**Background**

Semiconductor laboratories still carry acids and bases to their wet benches by hand. They need a chemical delivery cabinet: a ventilated, closed cabinet that holds four carboys, pumps their contents to the benches on two separate lines, and is run from an operator's console.

**Goals**

- House four 19 L carboys, each 250 x 290 mm, 400 mm high and 37 kg full, with a 70 mm buttress-thread neck. Nobody should lift one higher than 450 mm.
- Deliver at least 5 L/min on each line, through 15 m of half-inch tube and up 4.5 m. When a carboy runs empty, its neighbour takes over.
- Hold a spill of 25 L until someone chooses to drain it.
- Stop delivery on an emergency stop, open access, a leak, or extraction below 60%, even if the control program hangs.

**Constraints**

- Liquids: HF, HCl, H2SO4, H2O2 and NH4OH at 15 to 40 °C. No metal may touch them.
- At most 1550 mm wide, 1000 mm deep and 2100 mm high, and 230 kg dry. It is rolled into place empty.
- Site services: 120 V on a 15 A circuit; air at 4.1 to 5.5 bar; nitrogen; exhaust of 170 m³/h at 250 Pa through a 110 mm duct.
- Site pipes: half-inch flared tube inside 1-1/2 NPT containment pipe; a 2 NPT drain with its axis at most 60 mm above the floor.
- The console takes a 15-inch touch screen with VESA 100 mounting.
- 25 cabinets a year. This is a premium product: safety and service life come before price.
- The maker is a plastics fabricator that machines and welds. Its router takes sheet up to 1.25 m long, and the volume doesn't pay for moulds.

---

**Four carboys under a 450 mm lift**

The lift settles the layout. A carboy is 400 mm high, so a second tier, even over carboys standing 100 mm off the floor, starts above 500 mm and is out. Two rows of two would be narrower, but the rear 37 kg would have to come out over the front carboy and its hose. I put four abreast at a pitch of 278 mm. The wet room is then 1115 mm wide inside. A dry column of 225 mm beside it takes pneumatics and electrics, and with three 10 mm walls the shell is 1370 mm wide. A console standing beside it would add 727 mm and break the 1550 mm limit, so it goes on top.

The window sill's upstand lies at 380 mm, and that is the lift. Two panes of 556 x 565 mm close the front with no post between them. One pane for the whole front would weigh 1112 x 565 x 6 mm x 1.4 g/cm³ = 5.3 kg bare and be over a metre wide, too awkward for one gloved person. Hinged panes would swing into the aisle. Mine tilt 12° and lift out.

A carboy's top stands at 726 mm under a ceiling at 980 mm. A rigid 380 mm dip tube couldn't be drawn out there, so the dip tube has a corrugated length that bends.

**Weighing above a wet floor**

Weight shows how much is left without touching the liquid. A load cell in the sump would sit in the first spill, so the cells lie below the sump floor. Posts rise to the trays through open standpipes, and skirts under the platforms keep drips out of the pipes. Carboy and tray come to about 40 kg on a 50 kg cell, with an overload stop set at 0.6 mm.

Each cell stands on a 60 x 10 mm steel bracket. At its outermost bolt holes 46 mm of width is left, and 400 N at 124.5 mm gives 49.8 N m / 767 mm³ = 65 MPa. With the load for a moment at the tray's front edge, 150 mm further out, it is 143 MPa, still inside S235's 235 MPa. Polypropylene would creep under such a standing load, so a welded, powder-coated steel frame carries the carboys. The PP shell encloses them and bears only lighter things, such as pumps, valves, controls and console.

The sump floor falls 1° to the rear. Up to the standpipes' rims it is 38 mm deep on average: 1115 x 811 x 38 mm = 34 L, or about 31 L after the standpipes, pump shelves and sheets that stand in it. A lockable ball valve holds the spill.

**Moving acid without metal**

Concentrated sulphuric acid is the hard case: 1840 kg/m³ and about 33 mPa·s at 15 °C. Lifting it 4.5 m takes 0.8 bar. Laminar flow of 5 L/min through 15 m of 9.5 mm bore takes 2.1 bar. I need 2.9 bar outside the cabinet.

Pressurising the carboys is simplest, but 2.9 bar on a 290 x 400 mm side is 34 kN, which no carboy stands. A centrifugal pump doesn't prime itself, and the suction line climbs to the roof first. I choose an air-driven double bellows pump for each line. The bellows' mean diameter is 76 mm, so 3 bar gives 0.3 x 4536 mm² = 1360 N. Less the rod's area, a 5 mm stroke moves 4337 mm² x 5 mm = 21.7 mL, and 5.2 strokes a second make 6.8 L/min. It stalls at 3.1 bar.

Cylinder, bellows, checks and manifolds are PTFE, rod and push plates PCTFE, and the wetted seals FFKM. Tubes and fittings are PFA.

A ball valve in the line would need a stem packing in acid. I use diaphragm valves, with poppet and membrane in one unpierced PTFE piece. Air opens six of them and a spring shuts them; the other four are turned by hand. A relief valve opens each line to its drain at 6 bar; on the diaphragm's 23 mm mean diameter that is 249 N, against 300 N from the spring. At the lowest site pressure the piston gives 0.41 x 1231 mm² = 505 N, against 435 N from spring and diaphragm at full lift. PTFE creeps under a clamp, so disc springs of 550 N follow it under each of the four tie screws.

**Air that goes inward**

Air enters through 20 slots in the panes, about 20,500 mm² in all, at 170 m³/h / 0.0205 m² = 2.3 m/s. With one pane out, its opening of about 0.31 m² leaves only 0.15 m/s; whether that keeps vapour in while a carboy is changed must be tested before release. The air sweeps the bays, passes a slotted baffle into the pump rooms and leaves through the collar. The gauge is tapped behind a 75 mm orifice. Measured against the room's air, the suction there is 200 Pa at full flow, but with all slots blocked it would rise to the site's 250 Pa with no flow at all. So a second tap, in the roof over the bays, gives the gauge the pressure ahead of the orifice. The difference goes with the square of flow, so a switch at half the full-flow reading trips at 70%.

Stop buttons, window sensors, leak sensors and the exhaust switch go to a safety controller. It drops a contactor that feeds the solenoids, without the control program; the pumps vent and the springs shut the valves. Nitrogen purges the electronics and the console.

**What 25 a year asks of the shapes**

Shell sheets are routed PP, mostly 10 mm. Tenons 5 mm high enter blind mortises 5.5 mm deep, which locate the sheets for hot-gas welding and leave 4.5 mm of tight wall. The top is 1360 mm long over its tenons, too long for the router, so it is cut by laser. Frame tubes are sawn and welded. Pump and valve parts are turned and milled from rod, block and sheet. Bent PFA tubes are formed hot to a 40 mm radius, with at least 40 mm straight at each end so that they can be flared with the nut on.

I buy load cells, castors, feet, flare fittings, couplings, relief and sump valves, solenoids, sensors, latches, screen, computer and rail devices.

**Order of assembly**

The frame comes first, coated and on its castors, with the load cells. The shell is welded round it, and the sump is water-tested before the pump shelves hide its seams. Pumps and valve groups are built on a clean bench and mounted as units; the hand valves get their knobs afterwards, from the front of their panel. Short tubes go on endwise, and long ones are sprung in last. Then come posts, platforms and trays, pneumatics, console, electrical plate, hatches, doors and panes.

**Check against the brief**

- Carboys: met. A tray is 262 x 295 mm inside. The caps are cut for a 70 mm neck of 6 mm pitch, which the buyer must confirm.
- Lift: met, 380 mm.
- Flow: 6.8 L/min by displacement, but missed with sulphuric acid at 15 °C: with the cabinet's own 2 m of tube it takes 2.9 + 0.3 = 3.2 bar, and the pump stalls at 3.1. The stroke rate, delivery of thick acid, and priming are to be tested. The regulator can be opened to 4.1 bar, but the bellows' roots would then bear 7.3 x 4.1 / 3 = 10 MPa, so they must be made stronger, which may stiffen them; the thickness and number of their folds have to be worked out.
- Changeover: each line has a valve for each of its two bays; to be tested.
- Spill: met by volume, about 31 L. How long the PP sump and its welds stand concentrated sulphuric acid at 40 °C isn't shown, and has to be tested.
- Safe stop: partly met. Stop buttons, panes, leaks and exhaust act in hardware, and blocked slots trip the exhaust switch too. Open access is missed at the five screwed hatches and the column door: they have no sensors, so power must be locked out before they are opened, and before the hatches also the air, whose lockout sits behind the column door. Each must get a sealed two-channel safety switch, in series with the stop buttons. Where switches and actuators sit, and how their cables run, has to be worked out; the pump rooms' cable gland has no way left. Each trip, and the 70% exhaust setting, is to be tested.
- Liquids: met inside the delivery lines, where no metal is wetted, but missed outside them. A leak could still splash the valves' coated steel tie screws and disc springs and the panes' latch cams. Tie screws, springs and cams must be sealed in plastic, with the springs still free to move and the cams still in reach of the pane sensors; how to close the 0.5 mm gap between a valve's body and flange, where the screws lie bare, has to be worked out too. The side and pump hatches' screws end open to the wet room, so the hatch screws are PVDF. Life in each chemical is to be tested.
- Size: met. Over screw heads, stop button, rear switch and light tower it is 1381 x 905 x 1849 mm.
- Mass: about 200 kg dry by estimate; to be weighed.
- Electricity: met, 200 W / 120 V = 1.7 A.
- Air: by estimate the valves open fully at 4.1 bar, with 70 N left for friction, but that leaves out the service unit's pressure drop. They need 435 N / 1231 mm² = 3.5 bar plus friction; the drop with both pumps running has to be worked out, and the opening tested.
- Nitrogen: a 1/4 in union and a flowmeter for 1 to 10 L/min take it; the site's pressure is still to be asked.
- Exhaust: the collar suits the duct; flow at 250 Pa is to be tested.
- Pipes and screen: met. Half-inch flare bulkheads sit in 1-1/2 NPT stubs, and the screen bracket's holes are 100 mm apart. The 2 NPT drain's axis is 50 mm high at its threaded end, against 60 mm allowed.
- Price: not costed.

The bellows are the weak spot. Stalled on 3 bar, their roots bear an estimated 7.3 MPa, not far below PTFE's yield, and more if the regulator is opened. I plan a yearly change, but their life isn't known: an hour's pumping is 5.2 x 3600 = 18,700 strokes. A cycle test at 40 °C must set the interval before release. Opening either pane stops both lines. Both lines share one sump and one exhaust, so the site mustn't pair chemicals that react; those need a cabinet each. The buyer has still to agree to that. There is no rinse inlet; a line is flushed from a carboy of water. On its castors the drain clears the floor by only 15 mm, and with full bays a front castor would come close to its 200 kg rating, so the cabinet is moved empty.

The model that follows doesn't have these three changes yet: the stronger bellows, the safety switches, and the sealed tie screws, springs and cams. I won't release it without all of them, since each touches safety or the flow.

design.py (build123d, millimetres) builds the pieces and their assembly, and ends with product, the parts list, where each made piece names the folder of its shop programs. Its other words: bodies: what moves as one, the first standing still; joins: how the copies of a body hold; joints: a tree, each at 0 in the pose drawn; stops: copies that meet at the end of a range; couples: gears, screws, belts and cables; springs: their two ends; cables: drawn only; order: each copy with the way it comes from, and how far; show: about six seconds of the product at work; carries: the load of its use; yearly: how many are made in a year; spec: the ratings, loads, sizes and flows of such a product; drives: what moves each axis; tools: tool points with their payload. Part 1 of 8:

FILE: design.py
"""Four-bay carboy chemical delivery cabinet: welded PP on a steel frame, four scales, two bellows pumps, ten valves and a console."""
from math import ceil, copysign, cos, hypot, radians, sin, tan

from build123d import *


# ---- Shell; x from the middle, y from the front edge, z from the floor
WIDTH, DEPTH, TOP_Z, SKIRT_Z = 1370, 840, 990, 85
WALL, THIN, THICK = 10, 6, 15  # PP sheet
LEDGE = 3  # the sides stand proud for the weld bead
FRONT_Y, DIVIDER_X = 6, 440
APRON_FOOT, APRON_HEAD, APRON_Z = 507, 462, 186  # half widths and height of the cut between the legs
SIDE_X, CEILING, FRONT_IN = WIDTH / 2 - WALL, TOP_Z - WALL, FRONT_Y + WALL
BACK_Y = DEPTH - LEDGE
BACK_IN, COLUMN_X = BACK_Y - WALL, DIVIDER_X + WALL
COLUMN_MID = (SIDE_X + COLUMN_X) / 2
ROOM_W, ROOM_X = DIVIDER_X + SIDE_X, (DIVIDER_X - SIDE_X) / 2  # the wet room; sizes named _U run along x from its middle
BAY_PITCH = 278
BAYS_U = [(k - 1.5) * BAY_PITCH for k in range(4)]
SIDES = (-1, 1)
TENON, TENON_L, MORTISE, MORTISE_DEEP, MORTISE_PLAY = 30, 5, 45, 5.5, 0.2  # blind tenons locate the sheets for welding
FRONT_TENONS, BACK_TENONS, PANEL_TENONS, COLUMN_TENONS, SUMP_TENONS = (270, 335), (320, 900), (340, 680), (420, 820), (120, 410, 700)  # heights, or along the floor
TOP_TENONS, HEADER_TENON, PARTITION_TENONS, WEB_TENONS, PIPE_SEAT = (150, 420, 690), 955, (400, 660), (-340, 340), 3  # and the depth of a welded pipe in its sheet
SUMP_Z, SUMP_FALL, SUMP_L = 255, 1, 810.8  # underside at the front, degrees of fall, length
BEARERS_X, BEARER_W, BEARER_END = (-610, ROOM_X, 400), 20, 745
PANEL_Y, PANEL_TOP = 600, 735  # valve panel
PANEL_BACK = PANEL_Y + WALL
WEEPS_U, WEEP_W, WEEP_H = (-480, -360, -170, 170, 360, 480), 90, 25
BAFFLE_Y, BAFFLE_KNEE = 560, 760
BAFFLE_SLOT, BAFFLE_SLOT_W, BAFFLE_PITCH, BAFFLE_ROWS = 122, 8, 254, (796, 849, 945)
RAIL_Y, RAIL_W = 350, 56  # the rail under the roof that carries the source valves
RIB_Y, RIB_H, RIB_HOLE = 84, 60, 14  # the rib under the console's front feet, and its holes for cables
HANGER_W, HANGER_EYE, HANGER_OUT, HANGERS_U = 44, 32, 30, (-320, 0, 320)
STAY_W, STAY_Z = 48, 700  # steadies a suction tube
NOTCH_W, NOTCH_H, PROBE_NOTCH_U, AIR_NOTCH_U = 40, 18, 270, 490  # ways for cables and air tubes under the roof
SENSOR_RAIL_Y, SENSOR_RAIL_Z, PRESENCE_Z, PRESENCE_GAP = 345, (280, 385), 358, 4.5
PARTITION_Y = 250  # between pneumatics and electronics
COLLAR_D, COLLAR_BORE, COLLAR_L, COLLAR_AT = 110, 102, 76, (-244, 720)  # 4 in exhaust duct, on the top behind the gauge
COLLAR_DROP, ORIFICE_D, TAP_RISE, TAP_WAY = 60, 75, 11, 8  # the gauge is tapped behind an orifice in the collar's foot, and ahead of it in the top: 190 Pa at 170 m3/h, 95 Pa at 70% of it
TAP_Z = CEILING - COLLAR_DROP + TAP_RISE
DAMPER_D, DAMPER_T, DAMPER_Z, DAMPER_SET = 100, 4, 34, 35  # blade, its height in the collar, and its angle from the flow: 170 m3/h at 250 Pa
DAMPER_SHAFT, DAMPER_PLAY, DAMPER_FLAT, DAMPER_HANDLE = 12, 0.2, 2, (40, 30)  # the flats lie that far from the shaft's axis
BUSH_D, BUSH_L, BUSH_SPIGOT, LOCK_AT, LOCK_L = 35, 24, 16, 16, 16  # the shaft's bush, and the place and length of its locking screw
DRAIN_D, DRAIN_BORE, DRAIN_Y, DRAIN_DROP, DRAIN_L = 60.3, 49.3, 774, 200, 75  # 2 in schedule 80 pipe, 2 NPT male; it clears the floor by 15 on the castors
STUB_D, STUB_BORE, STUB_L, STUB_FLOOR = 48.3, 38, 32, 15  # 1-1/2 NPT male for the containment pipe
STUB_WEEP, STUB_WEEP_R, STUB_WEEP_TURNS = 3.5, 17, (-25, 0, 25)  # they lead a leak from the containment pipe to the sump, above its highest level
PIPE_PITCH, DRAIN_THREAD, STUB_THREAD, NPT_TAPER, NPT_TIP = 2.209, 20, 18.5, 1 / 16, 0.9  # ASME B1.20.1: 11-1/2 threads an inch, their lengths, and how far the tip lies under the pipe's diameter
SUMP_VALVE_DROP, SUMP_VALVE_L, SUMP_VALVE_D, SUMP_SOCKET, SUMP_BALL, SUMP_WAY = 90, 130, 86, (76, 27), 70, 45  # the sump holds a spill until this valve lets it into the site's drain
SUMP_VALVE_REACH, SADDLE_W = (-55, 160, 110, 230), 100  # the back panel's opening for its handle, and the saddle that stays the spigot

# ---- Frame, feet and castors
TUBE, TUBE_WALL, RING_Z, FRAME_Y = 40, 2, 185, (20, 820)
FRAME_X, CROSS_Y = 650, (40, 460, 720)
FRAME_TOP, CROSS_L = RING_Z + TUBE, 2 * FRAME_X - TUBE
VENT_HOLE, BEARER_HOLE, SLEEVE_HOLE = 5, 8, 14  # a bearer's bolt has a sleeve that passes a tube's lower wall, and clamps the upper one
BASE_Z, BASE_T, BASE_X = 108, 8, (555, 670)
BASE_TOP = BASE_Z + BASE_T
LEG_X, LEG_Y, LEG_D, LEG_WALL, LEG_Z, PLUG_T = 628, (55, 785), 70, 3, 43, 12
FOOT_D, FOOT_THREAD, FOOT_L = 42, 12, 95
BEAM, BEAM_WALL, BEAM_Y = 50, 3, 345
CASTOR_X, CASTOR_Y = 600, (260, 680)
CASTOR_D, CASTOR_W, CASTOR_H, CASTOR_TRAIL, CASTOR_HUB, CASTOR_T = 75, 32, 103, 30, 38, 3
CASTOR_PLATE, CASTOR_HOLES, CASTOR_LOCK = (100, 85), (80, 60), (15, 0.8)  # and its bolts' serrated washers, DIN 6798

# ---- Scales and trays
SCALE_Y = 183  # middle of the trays
BRACKET_W, BRACKET_T, SPACER, SPACER_T, CELL_HOLE = 60, 10, 40, 6, 7
CELL_L, CELL_W, CELL_HOLES, CELL_SPAN = 150, 40, (25, 19), 115  # single-point cell; span between its two hole groups
CELL_LIP, CELL_PLAY, SPACER_PIN, SPACER_PIN_L, SPACER_PIN_PITCH = 3, 0.15, 4, 16, 50  # lips on spacer and post take the cell's sides, and two pins the spacer, so that no tray can yaw
BRACKET_Z = BASE_TOP + BEAM
CELL_Z = BRACKET_Z + BRACKET_T + SPACER_T
OVERLOAD_GAP = 0.6
TRAY_W, TRAY_L, TRAY_Z, TRAY_TOP, TRAY_WALL, TRAY_LIP = 272, 305, 316, 403, 5, 25
TRAY_HOLE, TRAY_HOLE_PITCH, TRAY_HOLE_Y = 24, 43, 120
PLATFORM, PLATFORM_SINK = (250, 200), 3  # it sits in a pocket under the tray
TRAY_PIN, TRAY_PIN_TIP, TRAY_PIN_L, TRAY_PIN_LEAD, TRAY_PINS = 14, 7, 17, 12, (210, 160)  # tapered pins lead a tipped tray back onto its platform
PLATFORM_Z = TRAY_Z + PLATFORM_SINK - THICK
POST_D, POST_HEAD, POST_HEAD_T, POST_SINK, BOLT_ROOM, PLATFORM_SCREW_PITCH = 50, 96, 8, 5, (12, 6.5), 58  # the heads of post and bolts lie in recesses under the platform
POST_Z, POST_TOP = CELL_Z + CELL_W, PLATFORM_Z + POST_SINK
STANDPIPE_D, STANDPIPE_H, DRIP_D, DRIP_H, PIPE_WALL = 75, 34, 110, 24, 5

# ---- Window
PANE_W, PANE_H, PANE_T, SILL_Z, PANE_U, PANE_LAP = 556, 565, 6, 376, 278.5, 6
PANE_LATCH_X, PANE_LATCH_Z = 237, 536
GRIP_Z, GRIP_W, GRIP_H, POCKET_W, POCKET_H, POCKET_D = 477, 94, 30, 106, 50, 25
VENT_X, VENT_Z, VENT_L, VENT_W, VENT_PITCH = 135, 378, 148, 7, 16
HOOD_W, HOOD_H, HOOD_D, HOOD_TOP = 460, 123, 14, 442
UPSTAND, UPSTAND_LEAD, SILL_PLAY = 4, 3, 0.3  # the sill rises behind the panes
DRIP_REACH, DRIP_LIP, DRIP_EAVES, DRIP_ROOT, DRIP_LEAD, DRIP_PLAY = 16, -6, 8, 14, 3.5, 0.6  # a pane's rail hooks over the sill and sheds splashes into the sump: its reach, and the heights of lip, eaves and root
PANE_STOP, PANE_STOPS_X, PANE_STOP_GAP = (40, 12, 6), (-170, 170), 0.8  # under the header, they keep an upright pane from being lifted
PANE_TILT, PANE_LIFT = 12, 150  # tilted so far, a pane lifts clear of the header
SILL_TENON, SILL_ROOT = 8, 1.5  # width of the tenons at the sill's rear corners, and their root radius

# ---- Doors and hatches: openings as (from, to, bottom, top)
DOOR = (462, 666, 237, 767)
DOOR_HINGES_Z, DOOR_LATCHES_Z = (293, 501, 709), (293, 709)
DOOR_GAP, DOOR_R, LATCH_IN = 2, 12, 23
STOP_LAP, STOP_RIM, STOP_LIP, DOOR_FOAM_T = 10, 9, 5, 4  # stop frame behind a flush door, and its gasket, which fingers squeeze by a quarter
FOAM_T, GASKET_T, FOAM_TIGHT = 4.5, 3, 0.5  # soft EPDM foam, free and squeezed, and how tight it sits in a groove; it is drawn into what squeezes it
RIM_PITCH, HATCH_SPACER, SEAL_WASHER = 210, 10, (12, 2)  # a hatch's screws at their widest; each has a spacer in the gasket and a seal under its head
HINGE_W, HINGE_H, HINGE_T, HINGE_HOLES = 20, 25, 4, (13.6, 16)
LATCH_D, LATCH_THREAD, LATCH_SHAFT = 20, 12, 6
CAM_T, CAM_W, CAM_RAMP = 3, 18, (7, 2.1)  # the ramps draw a door onto its gasket
ELECTRIC_HATCH, LEFT_HATCH, HATCH_LAP = (290, 800, 320, 940), (630, 810, 385, 715), 22
PUMP_HATCH_U, PUMP_HATCH_Z, PUMP_HATCH = 285, 550, (480, 360)

# ---- Console
CONSOLE_X, CONSOLE_W, TOWER_W = 321.5, 727, 134  # middle, width, and each tower's width between its cheeks
CONSOLE_Y, CONSOLE_BACK = 15, 500
CONSOLE_Z, KNEE_Z, CONSOLE_TOP, SLOPE = 1018, 1396, 1625, 41
CONSOLE_IN, CONSOLE_FLOOR = CONSOLE_W - 2 * WALL, CONSOLE_Z + WALL
RECESS_W = CONSOLE_IN - 2 * (TOWER_W + WALL)
TOWERS_X = [CONSOLE_X + s * (CONSOLE_IN - TOWER_W) / 2 for s in SIDES]
FACE_Y, CONSOLE_REAR_Y = CONSOLE_Y + LEDGE, CONSOLE_BACK - LEDGE - WALL
RIDGE_Y = CONSOLE_Y + (CONSOLE_TOP - KNEE_Z) / tan(radians(SLOPE))
ROOF_Z = CONSOLE_TOP - LEDGE / cos(radians(SLOPE))
FACE_TOP = ROOF_Z - (RIDGE_Y - FACE_Y) * tan(radians(SLOPE))
SHELF_Z = 1080
CHEEK_TENONS, RECESS_TENONS, ROOF_TENONS, SIDE_TENONS = (70, 220), (-150, 150), (330, 440), (1070, 1350)  # y and x in the floor; y and heights in the sides
SMALL_DOOR, SMALL_HINGES_Z = (-50, 50, 1106, 1357), (1154, 1309)
VISOR, VISOR_SCREWS, CLEAT_W = (80, 343), (128, 314), 25  # along the slope from its foot
CONSOLE_FEET_X, CONSOLE_FEET_Y, PAD = 324, (58, 455), 52
PAD_SPIGOT, CONSOLE_FOOT_D, CONSOLE_BOLT = 25, 25, 8  # a bolt passes top and foot into the pad, which reaches through the floor for a long thread
CONSOLE_HATCH, CONSOLE_HATCH_Z = (600, 460), 1320
CONDUITS, CONDUIT_Y = ((470, 25), (508, 12), (544, 25), (603, 25)), 430  # x and thread
SCREEN_Y, SCREEN_Z, MONITOR, SCREEN, VESA = 152, 1254, (355, 272, 45), (304, 228), 100
KEYBOARD, KEYBOARD_Y = (360, 135), 24
SERVICE_Y, SERVICE_Z = 90, (1190, 1270)  # sockets behind the small door
COMPUTER, COMPUTER_Z = (220, 130, 55), 1470
BEACON_Y, BEACON_D, BEACON_BASE, BEACON_LENS = 330, 54, 76, 36
BUTTON_HOLE, BUTTON_D, BUTTON_LAND, BUTTON_RELIEF = 22.3, 29.5, 4, 44  # IEC 60947-5-1 hole; the panel is thinned behind it
BUTTON_TRAVEL, STOP_TRAVEL, GUARD_D, GUARD_H = 3, 5, 80, 38
COLUMN_BUTTONS, COLUMN_STOP, COLUMN_PORT = ((503, 871), (503, 819)), (619, 822), (626, 947)
CONSOLE_BUTTONS_Z, CONSOLE_STOP_Z = (1346, 1281, 1216), 1132
LEGEND, LEGEND_OFF, LEGEND_T = (55, 14), 23, 1.5
BAY_LAMP_Z, BAY_LAMP_PITCH = 965, 283
GAUGE_X, GAUGE_Y, GAUGE_RISE, GAUGE_D, GAUGE_CASE = -256, 420, 83, 117, 102
ARCH_W, ARCH_L, ARCH_T = 148, 140, 5

# ---- Wet path
PFA_D, PFA_BORE, PFA_BEND, FLARE_GRIP = 12.7, 9.5, 40, 0.09  # 1/2 in tube, and how far a nut squeezes it
PORT, PORT_PITCH, PORT_L, PORT_SPARE = 16.66, 1.337, 9, 3  # ISO 7-1: a taper R3/8 stud seals in the thread of an Rp3/8 port; its hexagon stands clear, and the last turn aims it
PORT_TAP = PORT_L + 2.5
BULKHEAD, BULKHEAD_PITCH = 26.44, 1.814  # G3/4, ISO 228
NUT_D, NUT_L, REACH, SOCKET, RISE, STRAIGHT = 24, 22, 38, 18, 18, 32  # flare fittings: nut, arm, tube inside, elbow's axis, connector
ARM_STOP, STRAIGHT_STOP, NUT_HOLE = REACH - SOCKET, STRAIGHT - SOCKET, NUT_D + 4
FLARE_RUN = NUT_L + SOCKET  # the straight that a tube's end needs, to be flared with its nut on
LINK_L, LOOP = 2 * FLARE_RUN, FLARE_RUN + PFA_BEND + 5  # the shortest tube, and the legs of a U, which goes onto both its fittings at once
COUPLED, FLARE_THREAD, FLARE_PITCH, FLARE_ON = 60, 19.05, 1.27, 12  # a close-coupled elbow's tail and nut screw onto the next fitting's 3/4-20 UNEF end: the distance of their centres, and the thread
VALVE_L, VALVE_W, VALVE_BASE, VALVE_TOP = 66, 56, 28, 28  # heights of a valve count from its ports' axis
CLAMP_T, CLAMP_GAP = 10, 0.5  # base and flange, between which the body is clamped; the flange stands clear, and bears only on the diaphragm's rim
BODY_Z, SHOULDER_Z = CLAMP_T - VALVE_BASE, VALVE_TOP - CLAMP_T
BODY_TOP = SHOULDER_Z - CLAMP_GAP
SEAT_Z, RIM_Z, BOWL_D, BOWL_Z, DIAPHRAGM_D, DIAPHRAGM_T = 9, 15, 32, 8, 40, 0.6
SEAT_D, VALVE_WAYS, WAYS_Z, PORT_ENDS = 12.5, ((9, 0), (7, 12)), -2, (5, 8)  # raised seat; diameter and x of the bowl's two ways; x where the ports end
LIFT = VALVE_WAYS[0][0] / 4  # the gap over the seat then has the area of its bore
LIP_D, LIP_H = 37, 2.5  # the diaphragm's sealing lip
WEB_D, WEB_R, WEB_RISE, WEB_ROOM = 23, 4, 2.5, 4  # the diaphragm's arch, which rolls as the stem lifts: its ring, inside radius and height, and the room behind it
BONNET_THREAD, CAP_THREAD, FINE_PITCH, STEM_D, REGISTER_D, REGISTER_PLAY = 42, 45, 1.5, 14, 42, 0.1
BONNET_Z = RIM_Z + DIAPHRAGM_T
TIE_PITCH, TIE_WELL, TIE_WELL_L = 43, 12.5, 6  # four tie screws in a square, so that an actuator goes on straight at any quarter turn
DISC_D, DISC_BORE, DISC_T, DISC_FREE, DISC_SET = 12, 4.2, 0.6, 1, 0.7  # a disc spring under each head gives 550 N, and follows the PTFE's creep
VALVE_FOOT, VALVE_FOOT_HOLES = (88, 60), (76, 40)  # an air valve is screwed down by the two holes of its base that its fittings leave free
BONNET_EAR, BONNET_EAR_W, BONNET_SCREWS = 41, 14, ((0, -35), (0, 35))  # a hand valve's bonnet is screwed to the panel, which so takes the knob's torque
CYLINDER_D, PISTON_D, CYLINDER_FLOOR, CYLINDER_TOP, PISTON_TOP, PILOT_Z = 52, 42, 32, 61, 47, 36
CAP_TOP, PIN_D, PIN_TOP, SPANNER_HOLES = 66, 10, 75, ((-19, 0), (19, 0))
WEEP_D, WEEP_X, WEEP_Z = 2, 13, 24  # vents the diaphragm's back, and shows if it has split
STUD, STUD_L, STUD_MOUTH, STUD_FREE, STEM_FREE = 6, 14, 7, 2, 5  # studs of diaphragms, stems and push plates; the mouth of their holes clears the run-out, which is longer on a diaphragm
SPRING_Z, SPRING_L, SPRING_FREE, SPRING_D, SPRING_WIRE = 37, 25, 35, 28, 3.5  # 300 N shut, against 250 N on the diaphragm at the relief valve's 6 bar
SPRING_WELL = (11, 29)  # diameters of the spring's groove in the piston
STEM_RING_Z, PISTON_RING_Z = 24, 43
PISTON_GROOVES = ((11.6, STEM_RING_Z, 2), (37.8, PISTON_RING_Z, 3.3))  # root, height, width
KNOB_Z, KNOB_D, KNOB_TOP, UNION_D, INDICATOR_D, INDICATOR_Z = 48, 34, 86, 56, 16, 71
FLUTE_D, KNOB_FLUTE_L, UNION_FLUTE_L, CAP_FLUTE_L, KNOB_WELL = 8, 20, 13, 25, 67
KNOB_COLLAR, THRUST_T, KNOB_PLAY = 38, 0.5, 0.2  # the knob's collar runs under a PTFE washer
STEM_SLOT, STEM_SLOT_Z, STEM_FLATS, STEM_FLATS_Z = (20, 11), 33, 10.8, 30  # above its O-ring, the stem's flats run in a slot of the bonnet
SOURCE_Z, RISER_Y = 912, 788
RAIL_Z = SOURCE_Z + VALVE_BASE
HAND_Z, ISOLATE_U, DRAIN_U = 505, 60, 180
PORTS_Y = PANEL_BACK + VALVE_TOP
CONNECTOR_STOP = VALVE_L / 2 + STRAIGHT_STOP  # from a valve's axis to the tube in its connector
OUTLET_VALVE_Z, OUTLET_STUB_Z = HAND_Z - 2 * CONNECTOR_STOP - LINK_L, 315
VALVE_ARM = VALVE_L / 2 + RISE
SOURCE_TEE_U = BAYS_U[2] + VALVE_ARM
OUTLET_Z, HEADER_Z, DELIVERY_Z = OUTLET_VALVE_Z - VALVE_ARM, HAND_Z - VALVE_ARM, HAND_Z + VALVE_ARM
HEADER_Y, WASTE_Z, HEADER_KNEE_U = 470, 283, DRAIN_U + COUPLED
LEG_U = HEADER_KNEE_U + COUPLED * cos(radians(45))
RELIEF_BAR, RELIEF_Y, RELIEF_BONNET, RELIEF_CLIP = 6, 740, 62, 42  # a relief valve: the length of its bonnet
HOSE_RISE, HOSE_RUN, HOSE_TURN, HOSE_BEND = 9, 230, 110, 80  # a carboy hose, parked under the roof
COUPLING_D, COUPLING_L = 28, 62
RACKS_U, RACK_ROWS, RACK_Z, CAP_U, DIP_L = (200, 455), (420, 540), 308, 500, 380  # dip tubes wait behind the trays
RACK_TURNS = (33, 65)  # a parked cap's vent filter leans to the front
DIP_FOLDS_Z, DIP_FOLD, DIP_FOLDS, DIP_FOLD_D = 130, 8, 24, 15  # the corrugated length bends, so that a dip tube leaves its carboy under the roof
TUBE_SLOT, RACK_EYE, RACK_EYE_AT = 13, 16, (369, 306)  # a tube's seat; the racks' hole for the carboy sensors' cables
PROBES_X, PROBE_Y, PROBE_Z, PROBE_L = (-366, 174), 308, 825, 320
PROBE_SLACK = 120  # a loop of cable lets a probe reach either carboy of its line
LEAK_U, LEAK_GAP, LEAK_L, LEAK_BRACKET = 134, 1.5, 70, 32
WELL_U, WELL_SENSOR, WELL_BRACKET = 15, 42, 5  # a fourth leak sensor reaches so far into the drain, the sump's lowest point

# ---- Pumps; lengths count along the rod from the middle
PUMP_U, PUMP_Y, STROKE = 385, 687, 5  # 21.7 ml a stroke, 6.8 L/min at 5.2 strokes a second
PUMP_D, PUMP_FLATS, PUMP_END, CENTRE_WALL, CHAMBER_D = 150, 140, 137, 13, 90
ROD_D, ROD_PLAY, ROD_GROOVE, LEAD_IN = 16, 0.1, (12.7, 2.7), 0.8  # the groove's root and width; chamfer of a bore that an O-ring enters
PUSH_D, PUSH_T, PUSH_STUD, PUSH_PIN, PUSH_PINS = 74, 7, 10, 6, ((-25, 0), (25, 0))
BELLOWS_D, BELLOWS_BORE, BELLOWS_END, FOLDS, PLY, CREST = 87, 65, 4, 14, 1.5, 2.5  # stalled on 3 bar at full stroke, the plies bear 4.6 MPa and their roots 7.3
INNER_GAP, ROOT_R = 1.8, 0.5  # the grooves' roots are rounded; an outer groove is one half round
FOLD = 2 * PLY + INNER_GAP + 2 * ROOT_R
SPIGOT_L, SPIGOT_PLAY, FLANGE_D, FLANGE_T, FLANGE_PROUD = 8, 0.2, 100, 4, 0.5  # the flange stands proud, so that the housing clamps it
ROD_END = CENTRE_WALL + STROKE / 2
BELLOWS_Z = ROD_END + PUSH_T
FOLDS_Z = BELLOWS_Z + BELLOWS_END
STEP_Z = FOLDS_Z + FOLDS * FOLD + SPIGOT_L
HOUSING_Z, SEAL_Z = STEP_Z + FLANGE_T, STEP_Z - SPIGOT_L / 2
WET_GROOVE, AIR_GROOVE = (85.2, 4), (60.2, 4)  # for O-rings of 3 mm cord
HOUSING_THREAD, HOUSING_PITCH, PLUG_D, PLUG_GAP, HOUSING_PIN, HOUSING_PINS = 105, 2, 61, 3, 6, ((-40, 0), (40, 0))
AIR_WAY_D, AIR_TAP, AIR_PORTS_AT, ELBOW_LEAN = 8, 8, ((0, 0), (0, -18)), 30  # air, and the detector that a split bellows wets
DETECTOR_L, DETECTOR_OUTLET = 22, (8, 0, 17)
CHECK_X, CHECK_THREAD, CHECK_PITCH, CHECK_DEEP, CHECK_OUT, CAGE_D, CAGE_L, BALL_D = 50, 30, 2, 19, 21, 17, 12.5, 12.7
CHECK_TAP, CHECK_NOSE, CHECK_GAP, CHECK_FLATS, BYPASS_W, BYPASS_L, BYPASS_THROUGH = 15.5, 6.5, 0.5, 36, 6, 5, 8
CHECK_RIM, CHECK_SEAL = 22.6, 1.5  # an O-ring of 2 mm cord round a check's rim is squeezed to that height on the port's floor
CHECK_NECK = 27  # the relief behind a check's thread lies below its roots, DIN 76
CHECK_HEX, CHECK_SPIGOT, CHECK_GROOVE, CHECK_RING_Z = 9, 20, (16.7, 2.7), 16  # a check's spigot plugs into a manifold
GALLERY_ENDS, GALLERY_W, GALLERY_H, GALLERY_Z, GALLERY_D, GALLERY_FOOT = (-76, 66), 44, 45, 30, 12, 56  # a manifold joins the two chambers; height and bore of its way
GALLERY_SCREWS = ((0, -14), (0, 14))
BALL_SEAT = (BALL_D ** 2 - PFA_BORE ** 2) ** 0.5 / 2
BALL_LIFT = CAGE_L - 2 * BALL_SEAT
PUMP_SCREW_PITCH, PUMP_SCREW_TAP, FOOT_TENONS, BASE_RIM = 90, 17, (-35, 35), 12
PUMP_ARM = PUMP_FLATS / 2 + GALLERY_Z
PUMP_Z = DELIVERY_Z - PUMP_ARM
SUCTION_Z = PUMP_Z - PUMP_ARM
PUMP_SHELF_Z, PUMP_SHELF_U, PUMP_SHELF_D = 295, 305, 170
PUMP_BASE_Z, BASE_BOLT_PITCH, BASE_BOLT_Y, BASE_BOLT_HOLE = PUMP_SHELF_Z + THICK, 140, 769, 7  # each pump comes out on its base
KEEPER_L, KEEPER_H, KEEPER_LEAD, KEEPER_PLAY = 20, 50, 4, 0.2  # the base's front edge slides under two keepers
G18, G18_PITCH = 9.73, 0.907  # G1/8

# ---- Pneumatics and electrics
AIR_PLATE_W, AIR_PLATE_Z, AIR_UNIT_Z, MANIFOLD_Z, FLOWMETER = 180, (310, 750), 660, 410, (-45, 560)
AIR_PLATE_Y = PARTITION_Y - WALL
PLATE, PLATE_T, CLEAT_T, CLEAT_SIDE = (316, 766, 346, 914), 4, 20, 24  # electrical plate on the divider
PLATE_X, PLATE_Y, PLATE_Z = COLUMN_X + CLEAT_T + PLATE_T, sum(PLATE[:2]) / 2, sum(PLATE[2:]) / 2
PLATE_SCREWS_Y, PLATE_SCREWS_Z, PLATE_EARTH = (368, 714), (358, 878), (392, 360)
DIN_Z, DIN_L, DIN_H, DIN_HOOK, FIXING_PITCH = (804, 626, 485), 360, 7.5, 5.5, 150  # rails, and the screws of rails and ducts
TIER_STEP, TIER_RISE, ENTRY_DROP, ENTRY_L = 8, 13, 7, 6  # a device's tiers of terminals; a wire entry under its tier's face, and its depth
DUCTS_Z, DUCT_W, UPRIGHT_W, DUCT_H = (901, 707, 545, 425), 25, 40, 80  # four level ducts between two upright ones
DUCT_SLOT, DUCT_PITCH, DUCT_FLOOR, DUCT_WALL, DUCT_SILL, DUCT_BARB = 7, 12.5, 2, 1.3, 10, 0.6
UPRIGHTS_Y, UPRIGHT_L, DUCT_L = (PLATE[0] + UPRIGHT_W / 2, PLATE[1] - UPRIGHT_W / 2), PLATE[3] - PLATE[2], PLATE[1] - PLATE[0] - 2 * UPRIGHT_W
LOCK_D, LOCK_T = 11, 0.7  # serrated washers of the earth screws, DIN 6798
LUG_T, LUG_D, LUG_BARREL = 0.8, 5, (7, 18)  # ring lugs of the earth wires; the barrel counts from the stud's skin
INLET_THREAD, INLET_NUT = (-30, 21), 3  # the ends of the air and nitrogen inlets' threads, and the nuts that clamp them and their earth tags
INLET_STOPS, TUBE_NUT_L, TUBE_NUT_ON = (-15, 6), 16, 8  # where the tubes stop in these unions; a tube nut, and how far it is screwed on
BOARD, BOARD_HOLES, BOARDS_Y, BOARD_Z, STANDOFF = (70, 50), (62, 42), (440, 516, 592, 668), 373, 10
BOARD_T, BOARD_R, CELL_BLOCK, SUPPLY_BLOCK, BLOCK_ENTRY = 1.6, 2, (0, -17), (15, 17), 3.5  # the board's terminal blocks, and the height of their entries
TRANSIT, TRANSIT_HOLE, TRANSIT_L, TRANSIT_PITCH, TRANSIT_WAY = 40, 40.5, 18, 11, 8.4  # M40 gland with seven ways
SPLIT, SPLIT_T, SPLIT_HOLES, SPLIT_OPENING, SPLIT_PITCH = (82, 48), 14, (70, 32), (52, 36), 14  # the console's split cable entry; its opening passes USB and video plugs
ROOF_RUN, BACK_RUN = CEILING - HANGER_OUT, BACK_IN - HANGER_OUT  # z and y of the hangers' eyes
ROOF_TRANSITS_Y, TRAY_TRANSIT, PUMP_TRANSIT = (120, 190, 290, 500), (385, 318), (BACK_RUN, 770)  # y, z
DIVIDER_TRANSITS = [*[(y, ROOF_RUN) for y in ROOF_TRANSITS_Y], TRAY_TRANSIT]
PARTITION_TRANSIT, FLOOR_TRANSIT = COLUMN_PORT, (520, 400)  # x, z and x, y
AIR_PORT_X, AIR_AXIS, MODULE, METER_AXIS = 74, 35, 44, 25  # air unit and flowmeter, from their backs
SANDWICH_H = 26  # each pump valve sits on a regulator of its own, set to 3 bar
SPENT_AXIS, SILENCER_Z, BREATHER_Z = 15, 920, 1591  # the manifold's spent air goes to the wet room; the nitrogen leaves at the console's back
SILENCER_AT = (AIR_PLATE_Y - SPENT_AXIS, SILENCER_Z)
BUNDLES_Y, BUNDLE_Z = (75, 125), (545, 765)  # the air tubes rise in two bundles, clear of the lockout valve and regulator, to hangers above the plate
AIR_IN, NITROGEN_IN, PURGE_Z = (COLUMN_MID + AIR_PORT_X, 275), (466, 275), 625  # x, z on the back
AIR_GLAND, NITROGEN_GLAND, NITROGEN_WAYS = 20, 12, (NITROGEN_IN, (COLUMN_MID + FLOWMETER[0], PURGE_Z))  # threads in back and partition
MAINS_IN, ISOLATOR, SIGNAL_SOCKETS = (600, 760), (600, 870), ((600, 480), (600, 530), (600, 580))
INLET, INLET_HOLES, INLET_L, INLET_PINS = (32, 24), 42, 30, ((-6.5, -4), (6.5, -4), (0, 4))  # IEC 60320 C20: live, neutral, earth

UP = (Align.CENTER, Align.CENTER, Align.MIN)
CUT = Mode.SUBTRACT
CLEAR = {3: 3.4, 4: 4.5, 5: 5.5, 6: 6.6, 8: 9}  # ISO 273 medium
WASHER_T = 1.6  # ISO 7089, M6 and M8
SUNK_HEAD = 2.24  # ISO 10642, in diameters
PITCH = {3: 0.5, 4: 0.7, 5: 0.8, 6: 1, 8: 1.25, 10: 1.5, 12: 1.75, G18: G18_PITCH, PORT: PORT_PITCH, BULKHEAD: BULKHEAD_PITCH}  # ISO 261 coarse, and pipe threads
RELIEF, NECK, CUTTER_R = 3, 2.4, 4  # width of a thread's relief, and how far it lies under the diameter; routed inside corners


# ======== Features that many pieces share
def span(x0, x1, y0, y1, radius=0, mode=Mode.ADD):
    """A rectangle by its edges, in the open sketch."""
    with Locations(((x0 + x1) / 2, (y0 + y1) / 2)):
        if radius:
            RectangleRounded(x1 - x0, y1 - y0, radius, mode=mode)
        else:
            Rectangle(x1 - x0, y1 - y0, mode=mode)


def holes(d, points):
    """Round holes in the open sketch."""
    with Locations(*points):
        Circle(d / 2, mode=CUT)


def round_bar(d, z0, z1, points=((0, 0),), mode=Mode.ADD):
    """Cylinders along z, in the open part."""
    with Locations(*[(x, y, z0) for x, y in points]):
        Cylinder(d / 2, z1 - z0, align=UP, mode=mode)


def bore(d, z0, z1, points=((0, 0),)):
    round_bar(d, z0, z1, points, CUT)


def core(d, pitch=None):
    """The stock drill for a thread."""
    size = d - (pitch or PITCH[d])
    return round(size + 0.001, 1) if size <= 13 else ceil(size * 2) / 2


def drilled_for(d, deep, pitch=None):
    """Depth of the core hole under a blind thread."""
    return deep + round(1.6 * (pitch or PITCH[d]), 1)


def tapped(d, deep, pitch=None):
    """Blind threads, down from z = 0 of the open places."""
    bore(core(d, pitch), -drilled_for(d, deep, pitch), 0)
    bore(d, -deep, 0)


def block(w, h, z0, z1, points=((0, 0),), mode=Mode.ADD):
    with Locations(*[(x, y, z0) for x, y in points]):
        Box(w, h, z1 - z0, align=UP, mode=mode)


def hexagon(flats, z0, z1, mode=Mode.ADD):
    with BuildSketch(Plane.XY.offset(z0)) as outline:
        RegularPolygon(flats / 2, 6, major_radius=False)
    extrude(outline.sketch, z1 - z0, mode=mode)


def profile(*points):
    """Half section of a round piece from (diameter, z) corners."""
    with BuildSketch(Plane.XZ) as section:
        Polygon(*[(d / 2, z) for d, z in points], align=None)
    return section.sketch


def ring_groove(root, width, z):
    """For an O-ring, round the z axis of the open part."""
    revolve(profile((root, z - width / 2), (root + 6, z - width / 2), (root + 6, z + width / 2), (root, z + width / 2)), Axis.Z, mode=CUT)


def mirrored(*half):
    """Section of a bar along x, from the (y, z) corners of one half."""
    with BuildSketch(Plane.YZ) as section:
        Polygon(*half, *[(-y, z) for y, z in half[::-1]], align=None)
    return section.sketch


def corners(w, h, x=0, y=0):
    return [(x + a * w / 2, y + b * h / 2) for a in SIDES for b in SIDES]


def row(pitch, count, y=0):
    return [((k - (count - 1) / 2) * pitch, y) for k in range(count)]


def ring_of(radius, count):
    return [(radius * cos(radians(360 * k / count)), radius * sin(radians(360 * k / count))) for k in range(count)]


def arc_of(radius, angles):
    return [(radius * cos(radians(angle)), radius * sin(radians(angle))) for angle in angles]


def grown(opening, by):
    return (opening[0] - by, opening[1] + by, opening[2] - by, opening[3] + by)


def centred(size, x=0, y=0):
    return (x - size[0] / 2, x + size[0] / 2, y - size[1] / 2, y + size[1] / 2)


def rim_screws(opening):
    """Screws round a clear opening: at the corners, and evenly along the sides."""
    x0, x1, y0, y1 = grown(opening, 10)
    across, up = [[a + k * (b - a) / n for k in range(n + 1)] for a, b in ((x0, x1), (y0, y1)) for n in [ceil((b - a) / RIM_PITCH)]]
    return [(x, y) for x in across for y in (y0, y1)] + [(x, y) for x in (x0, x1) for y in up[1:-1]]


def facing(at, way, x_way=None):
    """A place whose z points the given way."""
    return Location(Plane(at, x_dir=x_way, z_dir=way))


def sump_top(y):
    return SUMP_Z + WALL / cos(radians(SUMP_FALL)) - (y - FRONT_IN) * tan(radians(SUMP_FALL))


def tenons(angle, points):
    """They stand out from an edge of the open sketch toward that angle; their roots keep the cutter's radius."""
    with BuildSketch() as tenon:
        span(0, TENON_L, -TENON / 2, TENON / 2)
        span(0, CUTTER_R, -TENON / 2 - CUTTER_R, TENON / 2 + CUTTER_R)
        holes(2 * CUTTER_R, [(CUTTER_R, s * (TENON / 2 + CUTTER_R)) for s in SIDES])
    with Locations(*points):
        add(tenon.sketch, rotation=angle)


def end_tenons(x0, x1, places):
    tenons(180, [(x0, y) for y in places])
    tenons(0, [(x1, y) for y in places])


def mortises(face, places):
    """Blind, in the open part's face at that height; each is (x, y, angle, thickness of its sheet)."""
    with BuildSketch(Plane.XY.offset(face)) as mouths:
        for x, y, angle, t in places:
            with Locations((x, y)):
                RectangleRounded(MORTISE, t + MORTISE_PLAY, CUTTER_R, rotation=angle)
    extrude(mouths.sketch, MORTISE_DEEP, both=True, mode=CUT)


def strip(w, h, t=WALL):
    with BuildPart() as piece:
        Box(w, h, t, align=UP)
    return piece.part


def pipe(d, inside, length):
    with BuildPart() as piece:
        round_bar(d, 0, length)
        bore(inside, 0, length)
    return piece.part


# ======== Standard parts
def make_cap_screw(d, length):
    head, key = {3: (5.5, 2.5), 4: (7, 3), 5: (8.5, 4), 6: (10, 5), 8: (13, 6)}[d]  # ISO 4762
    with BuildPart() as screw:
        revolve(profile((0, -length), (d - 1, -length), (d, 0.5 - length), (d, 0), (head, 0), (head, 0.9 * d), (head - 0.2 * d, d), (0, d)), Axis.Z)
        hexagon(key, 0.45 * d, d, CUT)
    return screw.part


def make_pan_screw(d, length):
    head, high = {3: (5.6, 2.4), 4: (8, 3.1), 5: (9.5, 3.7), 6: (12, 4.6)}[d]  # ISO 7045
    with BuildPart() as screw:
        round_bar(head, 0, high)
        fillet(screw.edges().sort_by(Axis.Z)[-1], 0.55 * high)
        round_bar(d, -length, 0)
        block(0.5 * head, 0.2 * d, 0.4 * high, high, mode=CUT)
        block(0.2 * d, 0.5 * head, 0.4 * high, high, mode=CUT)
    return screw.part


def make_button_screw(d, length):
    with BuildPart() as screw:  # ISO 7380
        round_bar(1.9 * d, 0, 0.55 * d)
        fillet(screw.edges().sort_by(Axis.Z)[-1], 0.45 * d)
        round_bar(d, -length, 0)
        hexagon(2 * d / 3, 0.2 * d, d, CUT)
    return screw.part


def make_sunk_screw(d, length):
    with BuildPart() as screw:  # ISO 10642
        revolve(profile((0, -length), (d - 1, -length), (d, 0.5 - length), (d, (1 - SUNK_HEAD) * d / 2), (SUNK_HEAD * d, 0), (0, 0)), Axis.Z)
        hexagon(2 * d / 3, -0.4 * d, 0, CUT)
    return screw.part


def make_spring_pin(d, length):
    with BuildPart() as pin:  # ISO 8752
        Cylinder(d / 2, length)
        chamfer(pin.edges().filter_by(GeomType.CIRCLE), 0.1 * d)
        Cylinder(0.3 * d, length, mode=CUT)
        block(0.12 * d, d, -length / 2, length / 2, [(0, -d / 2)], CUT)
    return pin.part


def make_bolt(d, length):
    flats, high = {6: (10, 4), 8: (13, 5.3)}[d]  # ISO 4017
    with BuildPart() as bolt:
        hexagon(flats, 0, high)
        round_bar(d, -length, 0)
    return bolt.part


def make_nut(d, flats, high):
    with BuildPart() as nut:
        hexagon(flats, 0, high)
        bore(d, 0, high)
    return nut.part


def make_washer(inside, outside, t):
    return pipe(outside, inside, t)


def make_o_ring(inside, cord):
    with BuildPart() as ring:
        Torus((inside + cord) / 2, cord / 2)
    return ring.part


# ======== Frame
def box_tube(side, wall, length, drilled=(), d=VENT_HOLE):
    """Square tube along x, standing on z = 0, with upright holes."""
    with BuildPart() as tube:
        with BuildSketch(Plane.YZ):
            with Locations((0, side / 2)):
                RectangleRounded(side, side, 2 * wall)
                RectangleRounded(side - 2 * wall, side - 2 * wall, wall, mode=CUT)
        extrude(amount=length / 2, both=True)
        if drilled:
            bore(d, 0, side, [(x, 0) for x in drilled])
    return tube.part


CASTOR_BOLTS = [p for y in CASTOR_Y for p in corners(*CASTOR_HOLES[::-1], CASTOR_X, y)]
EARTH_POINT = (CASTOR_X - 25, 520)


def make_base_plate():
    with BuildPart() as plate:
        with BuildSketch():
            span(*BASE_X, *FRAME_Y, 4)
            holes(8, CASTOR_BOLTS)  # tapped
            holes(6, [EARTH_POINT])  # tapped
            holes(14, [(LEG_X, y) for y in LEG_Y])  # vents leg and post
        extrude(amount=BASE_T)
    return plate.part


def make_leg():
    return pipe(LEG_D, LEG_D - 2 * LEG_WALL, BASE_Z - LEG_Z - PLUG_T)


def make_leg_plug():
    return pipe(LEG_D, FOOT_THREAD, PLUG_T)


def make_frame_post():
    return box_tube(TUBE, TUBE_WALL, RING_Z - BASE_TOP, (0,))


def make_side_rail():
    return box_tube(TUBE, TUBE_WALL, FRAME_Y[1] - FRAME_Y[0])


def make_cross_tube():
    with BuildPart() as tube:
        add(box_tube(TUBE, TUBE_WALL, CROSS_L, BEARERS_X, BEARER_HOLE))  # wide holes let the PP grow
        bore(SLEEVE_HOLE, 0, TUBE_WALL, [(x, 0) for x in BEARERS_X])
    return tube.part


def make_scale_beam():
    return box_tube(BEAM, BEAM_WALL, CROSS_L, (0,))


def make_scale_bracket():
    with BuildPart() as bracket:
        with BuildSketch():
            span(-BRACKET_W / 2, BRACKET_W / 2, -SPACER / 2, BEAM_Y + BEAM / 2 - BRACKET_T - SCALE_Y, 5)
            holes(CELL_HOLE, corners(*CELL_HOLES, 0, CELL_SPAN))
            holes(SPACER_PIN, SPACER_PINS)
            holes(6, [(0, 0)])  # tapped for the overload stop
        extrude(amount=BRACKET_T)
    return bracket.part


def swivel_foot(pad, d, length):
    with BuildPart() as foot:
        revolve(profile((0, 0), (pad, 0), (pad, 0.3 * d), (1.4 * d, d), (0.8 * d, 1.1 * d), (0.8 * d, 1.4 * d), (d, 1.4 * d), (d, length), (0, length)), Axis.Z)
        hexagon(d + 2, 1.4 * d, 2 * d)
    return foot.part


def make_levelling_foot():
    return swivel_foot(FOOT_D, FOOT_THREAD, FOOT_L)


CASTOR_YOKE = -11.5 - CASTOR_T  # the underside of the fork's head


def make_castor_plate():
    with BuildPart() as plate:
        with BuildSketch():
            RectangleRounded(*CASTOR_PLATE, 6)
            holes(8.2, corners(*CASTOR_HOLES))
        extrude(amount=-CASTOR_T)
        revolve(profile((0, -CASTOR_T), (36, -CASTOR_T), (46, -6.8), (10, -6.8), (10, CASTOR_YOKE - 0.2), (15, CASTOR_YOKE - 0.2), (10, CASTOR_YOKE - 2.5), (0, CASTOR_YOKE - 2.5)), Axis.Z)  # race and king pin
    return plate.part


CASTOR_AXLE = (-CASTOR_TRAIL, 0, CASTOR_D / 2 - CASTOR_H)


def make_castor_fork():
    x, _, z = CASTOR_AXLE
    with BuildPart() as fork:
        with BuildSketch(Plane.XZ):
            Polygon((25, -11.5), (-25, -11.5), (x - 10, z), (x - 6, z - 9), (x + 6, z - 9), (25, -20.5), align=None)
        extrude(amount=CASTOR_HUB / 2 + CASTOR_T, both=True)
        block(2 * CASTOR_D, CASTOR_HUB, -CASTOR_H, CASTOR_YOKE, mode=CUT)
        revolve(profile((0, -11.5), (50, -11.5), (46, -7), (0, -7)), Axis.Z)
        bore(10.2, -15, 0)
        with Locations(facing(CASTOR_AXLE, (0, 1, 0))):
            Cylinder(4, CASTOR_HUB + 16)
    return fork.part


def make_castor_wheel():
    with BuildPart() as wheel:
        with Locations(facing(CASTOR_AXLE, (0, 1, 0))):
            Cylinder(CASTOR_D / 2, CASTOR_W)
            fillet(wheel.edges().filter_by(GeomType.CIRCLE), 4)
            bore(52, 5, CASTOR_W)
            bore(52, -CASTOR_W, -5)
            Cylinder(9, CASTOR_HUB - 0.4)
            Cylinder(4.1, CASTOR_HUB, mode=CUT)
    return wheel.part


# ======== Shell: each sheet lies flat, with the cabinet's own measures in its plane
ROOM_MORTISES = [
    *[(y + WALL / 2, z, 90, WALL) for y, heights in ((FRONT_Y, (*FRONT_TENONS, HEADER_TENON)), (SENSOR_RAIL_Y, [sum(SENSOR_RAIL_Z) / 2]), (PANEL_Y, PANEL_TENONS), (BACK_IN, BACK_TENONS)) for z in heights],
    *[(FRONT_IN + y, sump_top(FRONT_IN + y) - WALL / 2, -SUMP_FALL, WALL) for y in SUMP_TENONS],
    (RIB_Y, CEILING - RIB_H / 2, 90, THICK), (RAIL_Y, RAIL_Z + THICK / 2, 0, THICK), (PANEL_BACK + PUMP_SHELF_D / 2, PUMP_SHELF_Z - THICK / 2, 0, THICK)]
COLUMN_MORTISES = [(y + WALL / 2, z, 90, WALL) for y in (FRONT_Y, PARTITION_Y, BACK_IN) for z in COLUMN_TENONS]


def sill_mortise(face):
    """Blind, in the open part's face at that height."""
    straight = SILL_TENON + SILL_ROOT
    with BuildSketch(Plane.XY.offset(face)) as mouth:
        with Locations((FRONT_IN - straight / 2, SILL_Z - THIN / 2)):
            SlotCenterToCenter(straight, THIN + MORTISE_PLAY)
    extrude(mouth.sketch, MORTISE_DEEP, both=True, mode=CUT)


def side_wall(hatch, inner_face, places, takes_sill=False):
    with BuildPart() as wall:
        with BuildSketch():
            span(0, DEPTH, SKIRT_Z, TOP_Z + LEDGE)
            span(*hatch, DOOR_R, CUT)
        extrude(amount=WALL)
        mortises(inner_face, [*places, *[(y, CEILING + WALL / 2, 0, WALL) for y in TOP_TENONS]])
        if takes_sill:
            sill_mortise(inner_face)
    return wall.part


def make_left_wall():
    return side_wall(LEFT_HATCH, WALL, ROOM_MORTISES, takes_sill=True)


def make_right_wall():
    return side_wall(ELECTRIC_HATCH, 0, COLUMN_MORTISES)


def hinge_screws(x, heights):
    return [(x, z + s * HINGE_HOLES[1] / 2) for z in heights for s in SIDES]


HINGE_X, SMALL_HINGE_X = DOOR[1] - DOOR_GAP / 2, SMALL_DOOR[0] + DOOR_GAP / 2
LEAF = HINGE_HOLES[0] / 2


def apron(side, inner, top):
    """One side's part of the front, with its leg, in the open sketch."""
    knee = (side * APRON_HEAD, APRON_Z)
    outline = [(side * SIDE_X, top), (inner, top), (inner, APRON_Z), knee, (side * APRON_FOOT, SKIRT_Z), (side * SIDE_X, SKIRT_Z)]
    Polygon(*outline[::side], align=None)
    return (*knee, 0)


def make_front_panel():
    with BuildPart() as panel:
        with BuildSketch() as outline:
            knee = apron(-1, DIVIDER_X, SILL_Z - THIN)
            fillet(outline.vertices().sort_by_distance(knee)[0], CUTTER_R)
            end_tenons(-SIDE_X, DIVIDER_X, FRONT_TENONS)
        extrude(amount=WALL)
    return panel.part


def make_column_front():
    with BuildPart() as panel:
        with BuildSketch() as outline:
            knee = apron(1, COLUMN_X, CEILING)
            fillet(outline.vertices().sort_by_distance(knee)[0], CUTTER_R)
            end_tenons(COLUMN_X, SIDE_X, COLUMN_TENONS)
            span(*DOOR, DOOR_R, CUT)
            holes(BUTTON_HOLE, [*COLUMN_BUTTONS, COLUMN_STOP, COLUMN_PORT])
            holes(3, hinge_screws(HINGE_X + LEAF, DOOR_HINGES_Z))  # tapped
        extrude(amount=WALL)
        bore(BUTTON_RELIEF, 0, WALL - BUTTON_LAND, [*COLUMN_BUTTONS, COLUMN_STOP])
    return panel.part


def make_sill():
    """The panes stand on its front edge, and hook over its upstand."""
    foot = PANE_T + SILL_PLAY
    with BuildPart() as sill:
        with BuildSketch() as outline:
            span(-ROOM_W / 2, ROOM_W / 2, 0, FRONT_IN)
            span(-ROOM_W / 2 - TENON_L, ROOM_W / 2 + TENON_L, FRONT_IN - SILL_TENON, FRONT_IN)
            fillet([outline.vertices().sort_by_distance((s * ROOM_W / 2, FRONT_IN - SILL_TENON, 0))[0] for s in SIDES], SILL_ROOT)
        extrude(amount=THIN)
        with BuildSketch(Plane.YZ) as upstand:
            span(foot, FRONT_IN, THIN, THIN + UPSTAND)
            chamfer(upstand.vertices().sort_by_distance((foot, THIN + UPSTAND, 0))[0], UPSTAND_LEAD)
        extrude(amount=ROOM_W / 2, both=True)
    return sill.part

def make_header():
    with BuildPart() as header:
        with BuildSketch():
            span(-ROOM_W / 2, ROOM_W / 2, SILL_Z + PANE_H - PANE_LAP, CEILING)
            end_tenons(-ROOM_W / 2, ROOM_W / 2, [HEADER_TENON])
            holes(BUTTON_HOLE, row(BAY_LAMP_PITCH, 4, BAY_LAMP_Z))
        extrude(amount=WALL)
    return header.part


STUBS = [(s * u, z) for u, z in ((ISOLATE_U, OUTLET_STUB_Z), (LEG_U, WASTE_Z)) for s in SIDES]  # each line has its own outlet and its own drain
SADDLE = (ROOM_X, sump_top(BACK_Y - WALL / 2) - DRAIN_DROP)
PUMP_OPENINGS = [centred(PUMP_HATCH, ROOM_X + s * PUMP_HATCH_U, PUMP_HATCH_Z) for s in SIDES]


def make_back_panel():
    with BuildPart() as panel:
        with BuildSketch() as outline:
            span(-SIDE_X, DIVIDER_X, SKIRT_Z, CEILING)
            span(ROOM_X - SADDLE_W / 2, ROOM_X + SADDLE_W / 2, SADDLE[1], SKIRT_Z)
            fillet([outline.vertices().sort_by_distance((ROOM_X + s * SADDLE_W / 2, SKIRT_Z, 0))[0] for s in SIDES], CUTTER_R)
            holes(DRAIN_D + 2 * MORTISE_PLAY, [SADDLE])
            span(*[ROOM_X + u for u in SUMP_VALVE_REACH[:2]], *SUMP_VALVE_REACH[2:], DOOR_R, CUT)
            end_tenons(-SIDE_X, DIVIDER_X, BACK_TENONS)
            for opening in PUMP_OPENINGS:
                span(*opening, DOOR_R, CUT)
                holes(5, rim_screws(opening))  # tapped
            holes(STUB_D + 0.2, [(ROOM_X + u, z) for u, z in STUBS])
        extrude(amount=WALL)
    return panel.part


INLET_SCREWS = [(MAINS_IN[0] + x, z) for x, z in row(INLET_HOLES, 2, MAINS_IN[1])]


def make_column_back():
    with BuildPart() as panel:
        with BuildSketch():
            span(COLUMN_X, SIDE_X, SKIRT_Z, CEILING)
            end_tenons(COLUMN_X, SIDE_X, COLUMN_TENONS)
            holes(BUTTON_HOLE, [ISOLATOR, *SIGNAL_SOCKETS])
            span(*grown(centred(INLET, *MAINS_IN), 0.3), CUTTER_R, CUT)  # IEC 60320 C20
            holes(3, INLET_SCREWS)  # tapped
            holes(AIR_GLAND, [AIR_IN])  # tapped
            holes(NITROGEN_GLAND, [NITROGEN_IN])  # tapped
        extrude(amount=WALL)
    return panel.part


GAUGE_TRANSIT, GAUGE_TAP = (GAUGE_X, GAUGE_Y + 100), (GAUGE_X - 40, GAUGE_Y + 105)  # both under the gauge's hood
HOSE_DEEP = RAIL_Y - HOSE_RUN * cos(radians(HOSE_RISE))
HOSE_HIGH = SOURCE_Z + HOSE_RUN * sin(radians(HOSE_RISE))
FLOWS = (1, -1, 1, -1)  # the way along x from each source valve to its tee
CLIPS_X = [ROOM_X + u + s * (HOSE_TURN + 28 - VALVE_ARM) for u, s in zip(BAYS_U, FLOWS)]


def make_top():
    with BuildPart() as top:
        with BuildSketch():
            span(-SIDE_X, SIDE_X, 0, DEPTH)
            end_tenons(-SIDE_X, SIDE_X, TOP_TENONS)
            for x, d in CONDUITS:
                holes(d + 0.5, [(x, CONDUIT_Y)])
            holes(TRANSIT_HOLE, [GAUGE_TRANSIT])
            holes(5, [GAUGE_TAP])  # tapped for the gauge's second fitting
            holes(CLEAR[CONSOLE_BOLT], [(CONSOLE_X + s * CONSOLE_FEET_X, y) for s in SIDES for y in CONSOLE_FEET_Y])
            holes(COLLAR_D + 0.2, [COLLAR_AT])
        extrude(amount=WALL)
    return top.part


def welded_pad(size, screws, d):
    """Takes screws where a wall must stay tight."""
    with BuildPart() as pad:
        with BuildSketch():
            RectangleRounded(*size, 3)
            holes(d, screws)  # tapped
        extrude(amount=WALL)
    return pad.part


def make_clip_pad():
    return welded_pad((PAD, PAD), [(0, 0)], 4)


def make_divider():
    """Runs through front and back; its edge shows beside the window."""
    with BuildPart() as divider:
        with BuildSketch():
            span(0, DEPTH, APRON_Z, CEILING)
            span(BACK_IN, DEPTH, SKIRT_Z, APRON_Z)
            span(FRONT_IN, BACK_IN, 0, FRAME_TOP, CUTTER_R, CUT)
            holes(TRANSIT_HOLE, [*DIVIDER_TRANSITS, PUMP_TRANSIT])
            holes(AIR_GLAND, [SILENCER_AT])  # tapped
        extrude(amount=WALL)
        mortises(0, ROOM_MORTISES)
        sill_mortise(0)
        mortises(WALL, COLUMN_MORTISES)
    return divider.part


def bearer_height(y):
    return SUMP_Z - FRAME_TOP - (y - FRONT_IN) * tan(radians(SUMP_FALL))


def make_bearer():
    with BuildPart() as bearer:
        with BuildSketch():
            Polygon((FRONT_IN, 0), (BEARER_END, 0), (BEARER_END, bearer_height(BEARER_END)), (FRONT_IN, bearer_height(FRONT_IN)), align=None)
        extrude(amount=BEARER_W / 2, both=True)
        with Locations(*[facing((y, 0, 0), (0, 1, 0)) for y in CROSS_Y]):
            bore(6, 0, bearer_height(FRONT_IN))  # tapped
    return bearer.part


STANDPIPES = [(u, SCALE_Y - FRONT_IN) for u in BAYS_U]


def make_sump_floor():
    with BuildPart() as floor:
        with BuildSketch():
            span(-ROOM_W / 2, ROOM_W / 2, 0, SUMP_L)
            end_tenons(-ROOM_W / 2, ROOM_W / 2, SUMP_TENONS)
            holes(STANDPIPE_D - 2 * PIPE_WALL, STANDPIPES)
            holes(DRAIN_D + 0.2, [(0, DRAIN_Y)])
        extrude(amount=WALL)
        bore(STANDPIPE_D + MORTISE_PLAY, WALL - PIPE_SEAT, WALL, STANDPIPES)
    return floor.part


def mitred_pipe(length):
    """From the mitre, through the origin, along z."""
    with BuildPart() as piece:
        round_bar(DRAIN_D, -DRAIN_D, length)
        bore(DRAIN_BORE, -DRAIN_D, length)
        split(bisect_by=Plane((0, 0, 0), z_dir=(0, -1, 1)))
    return piece.part
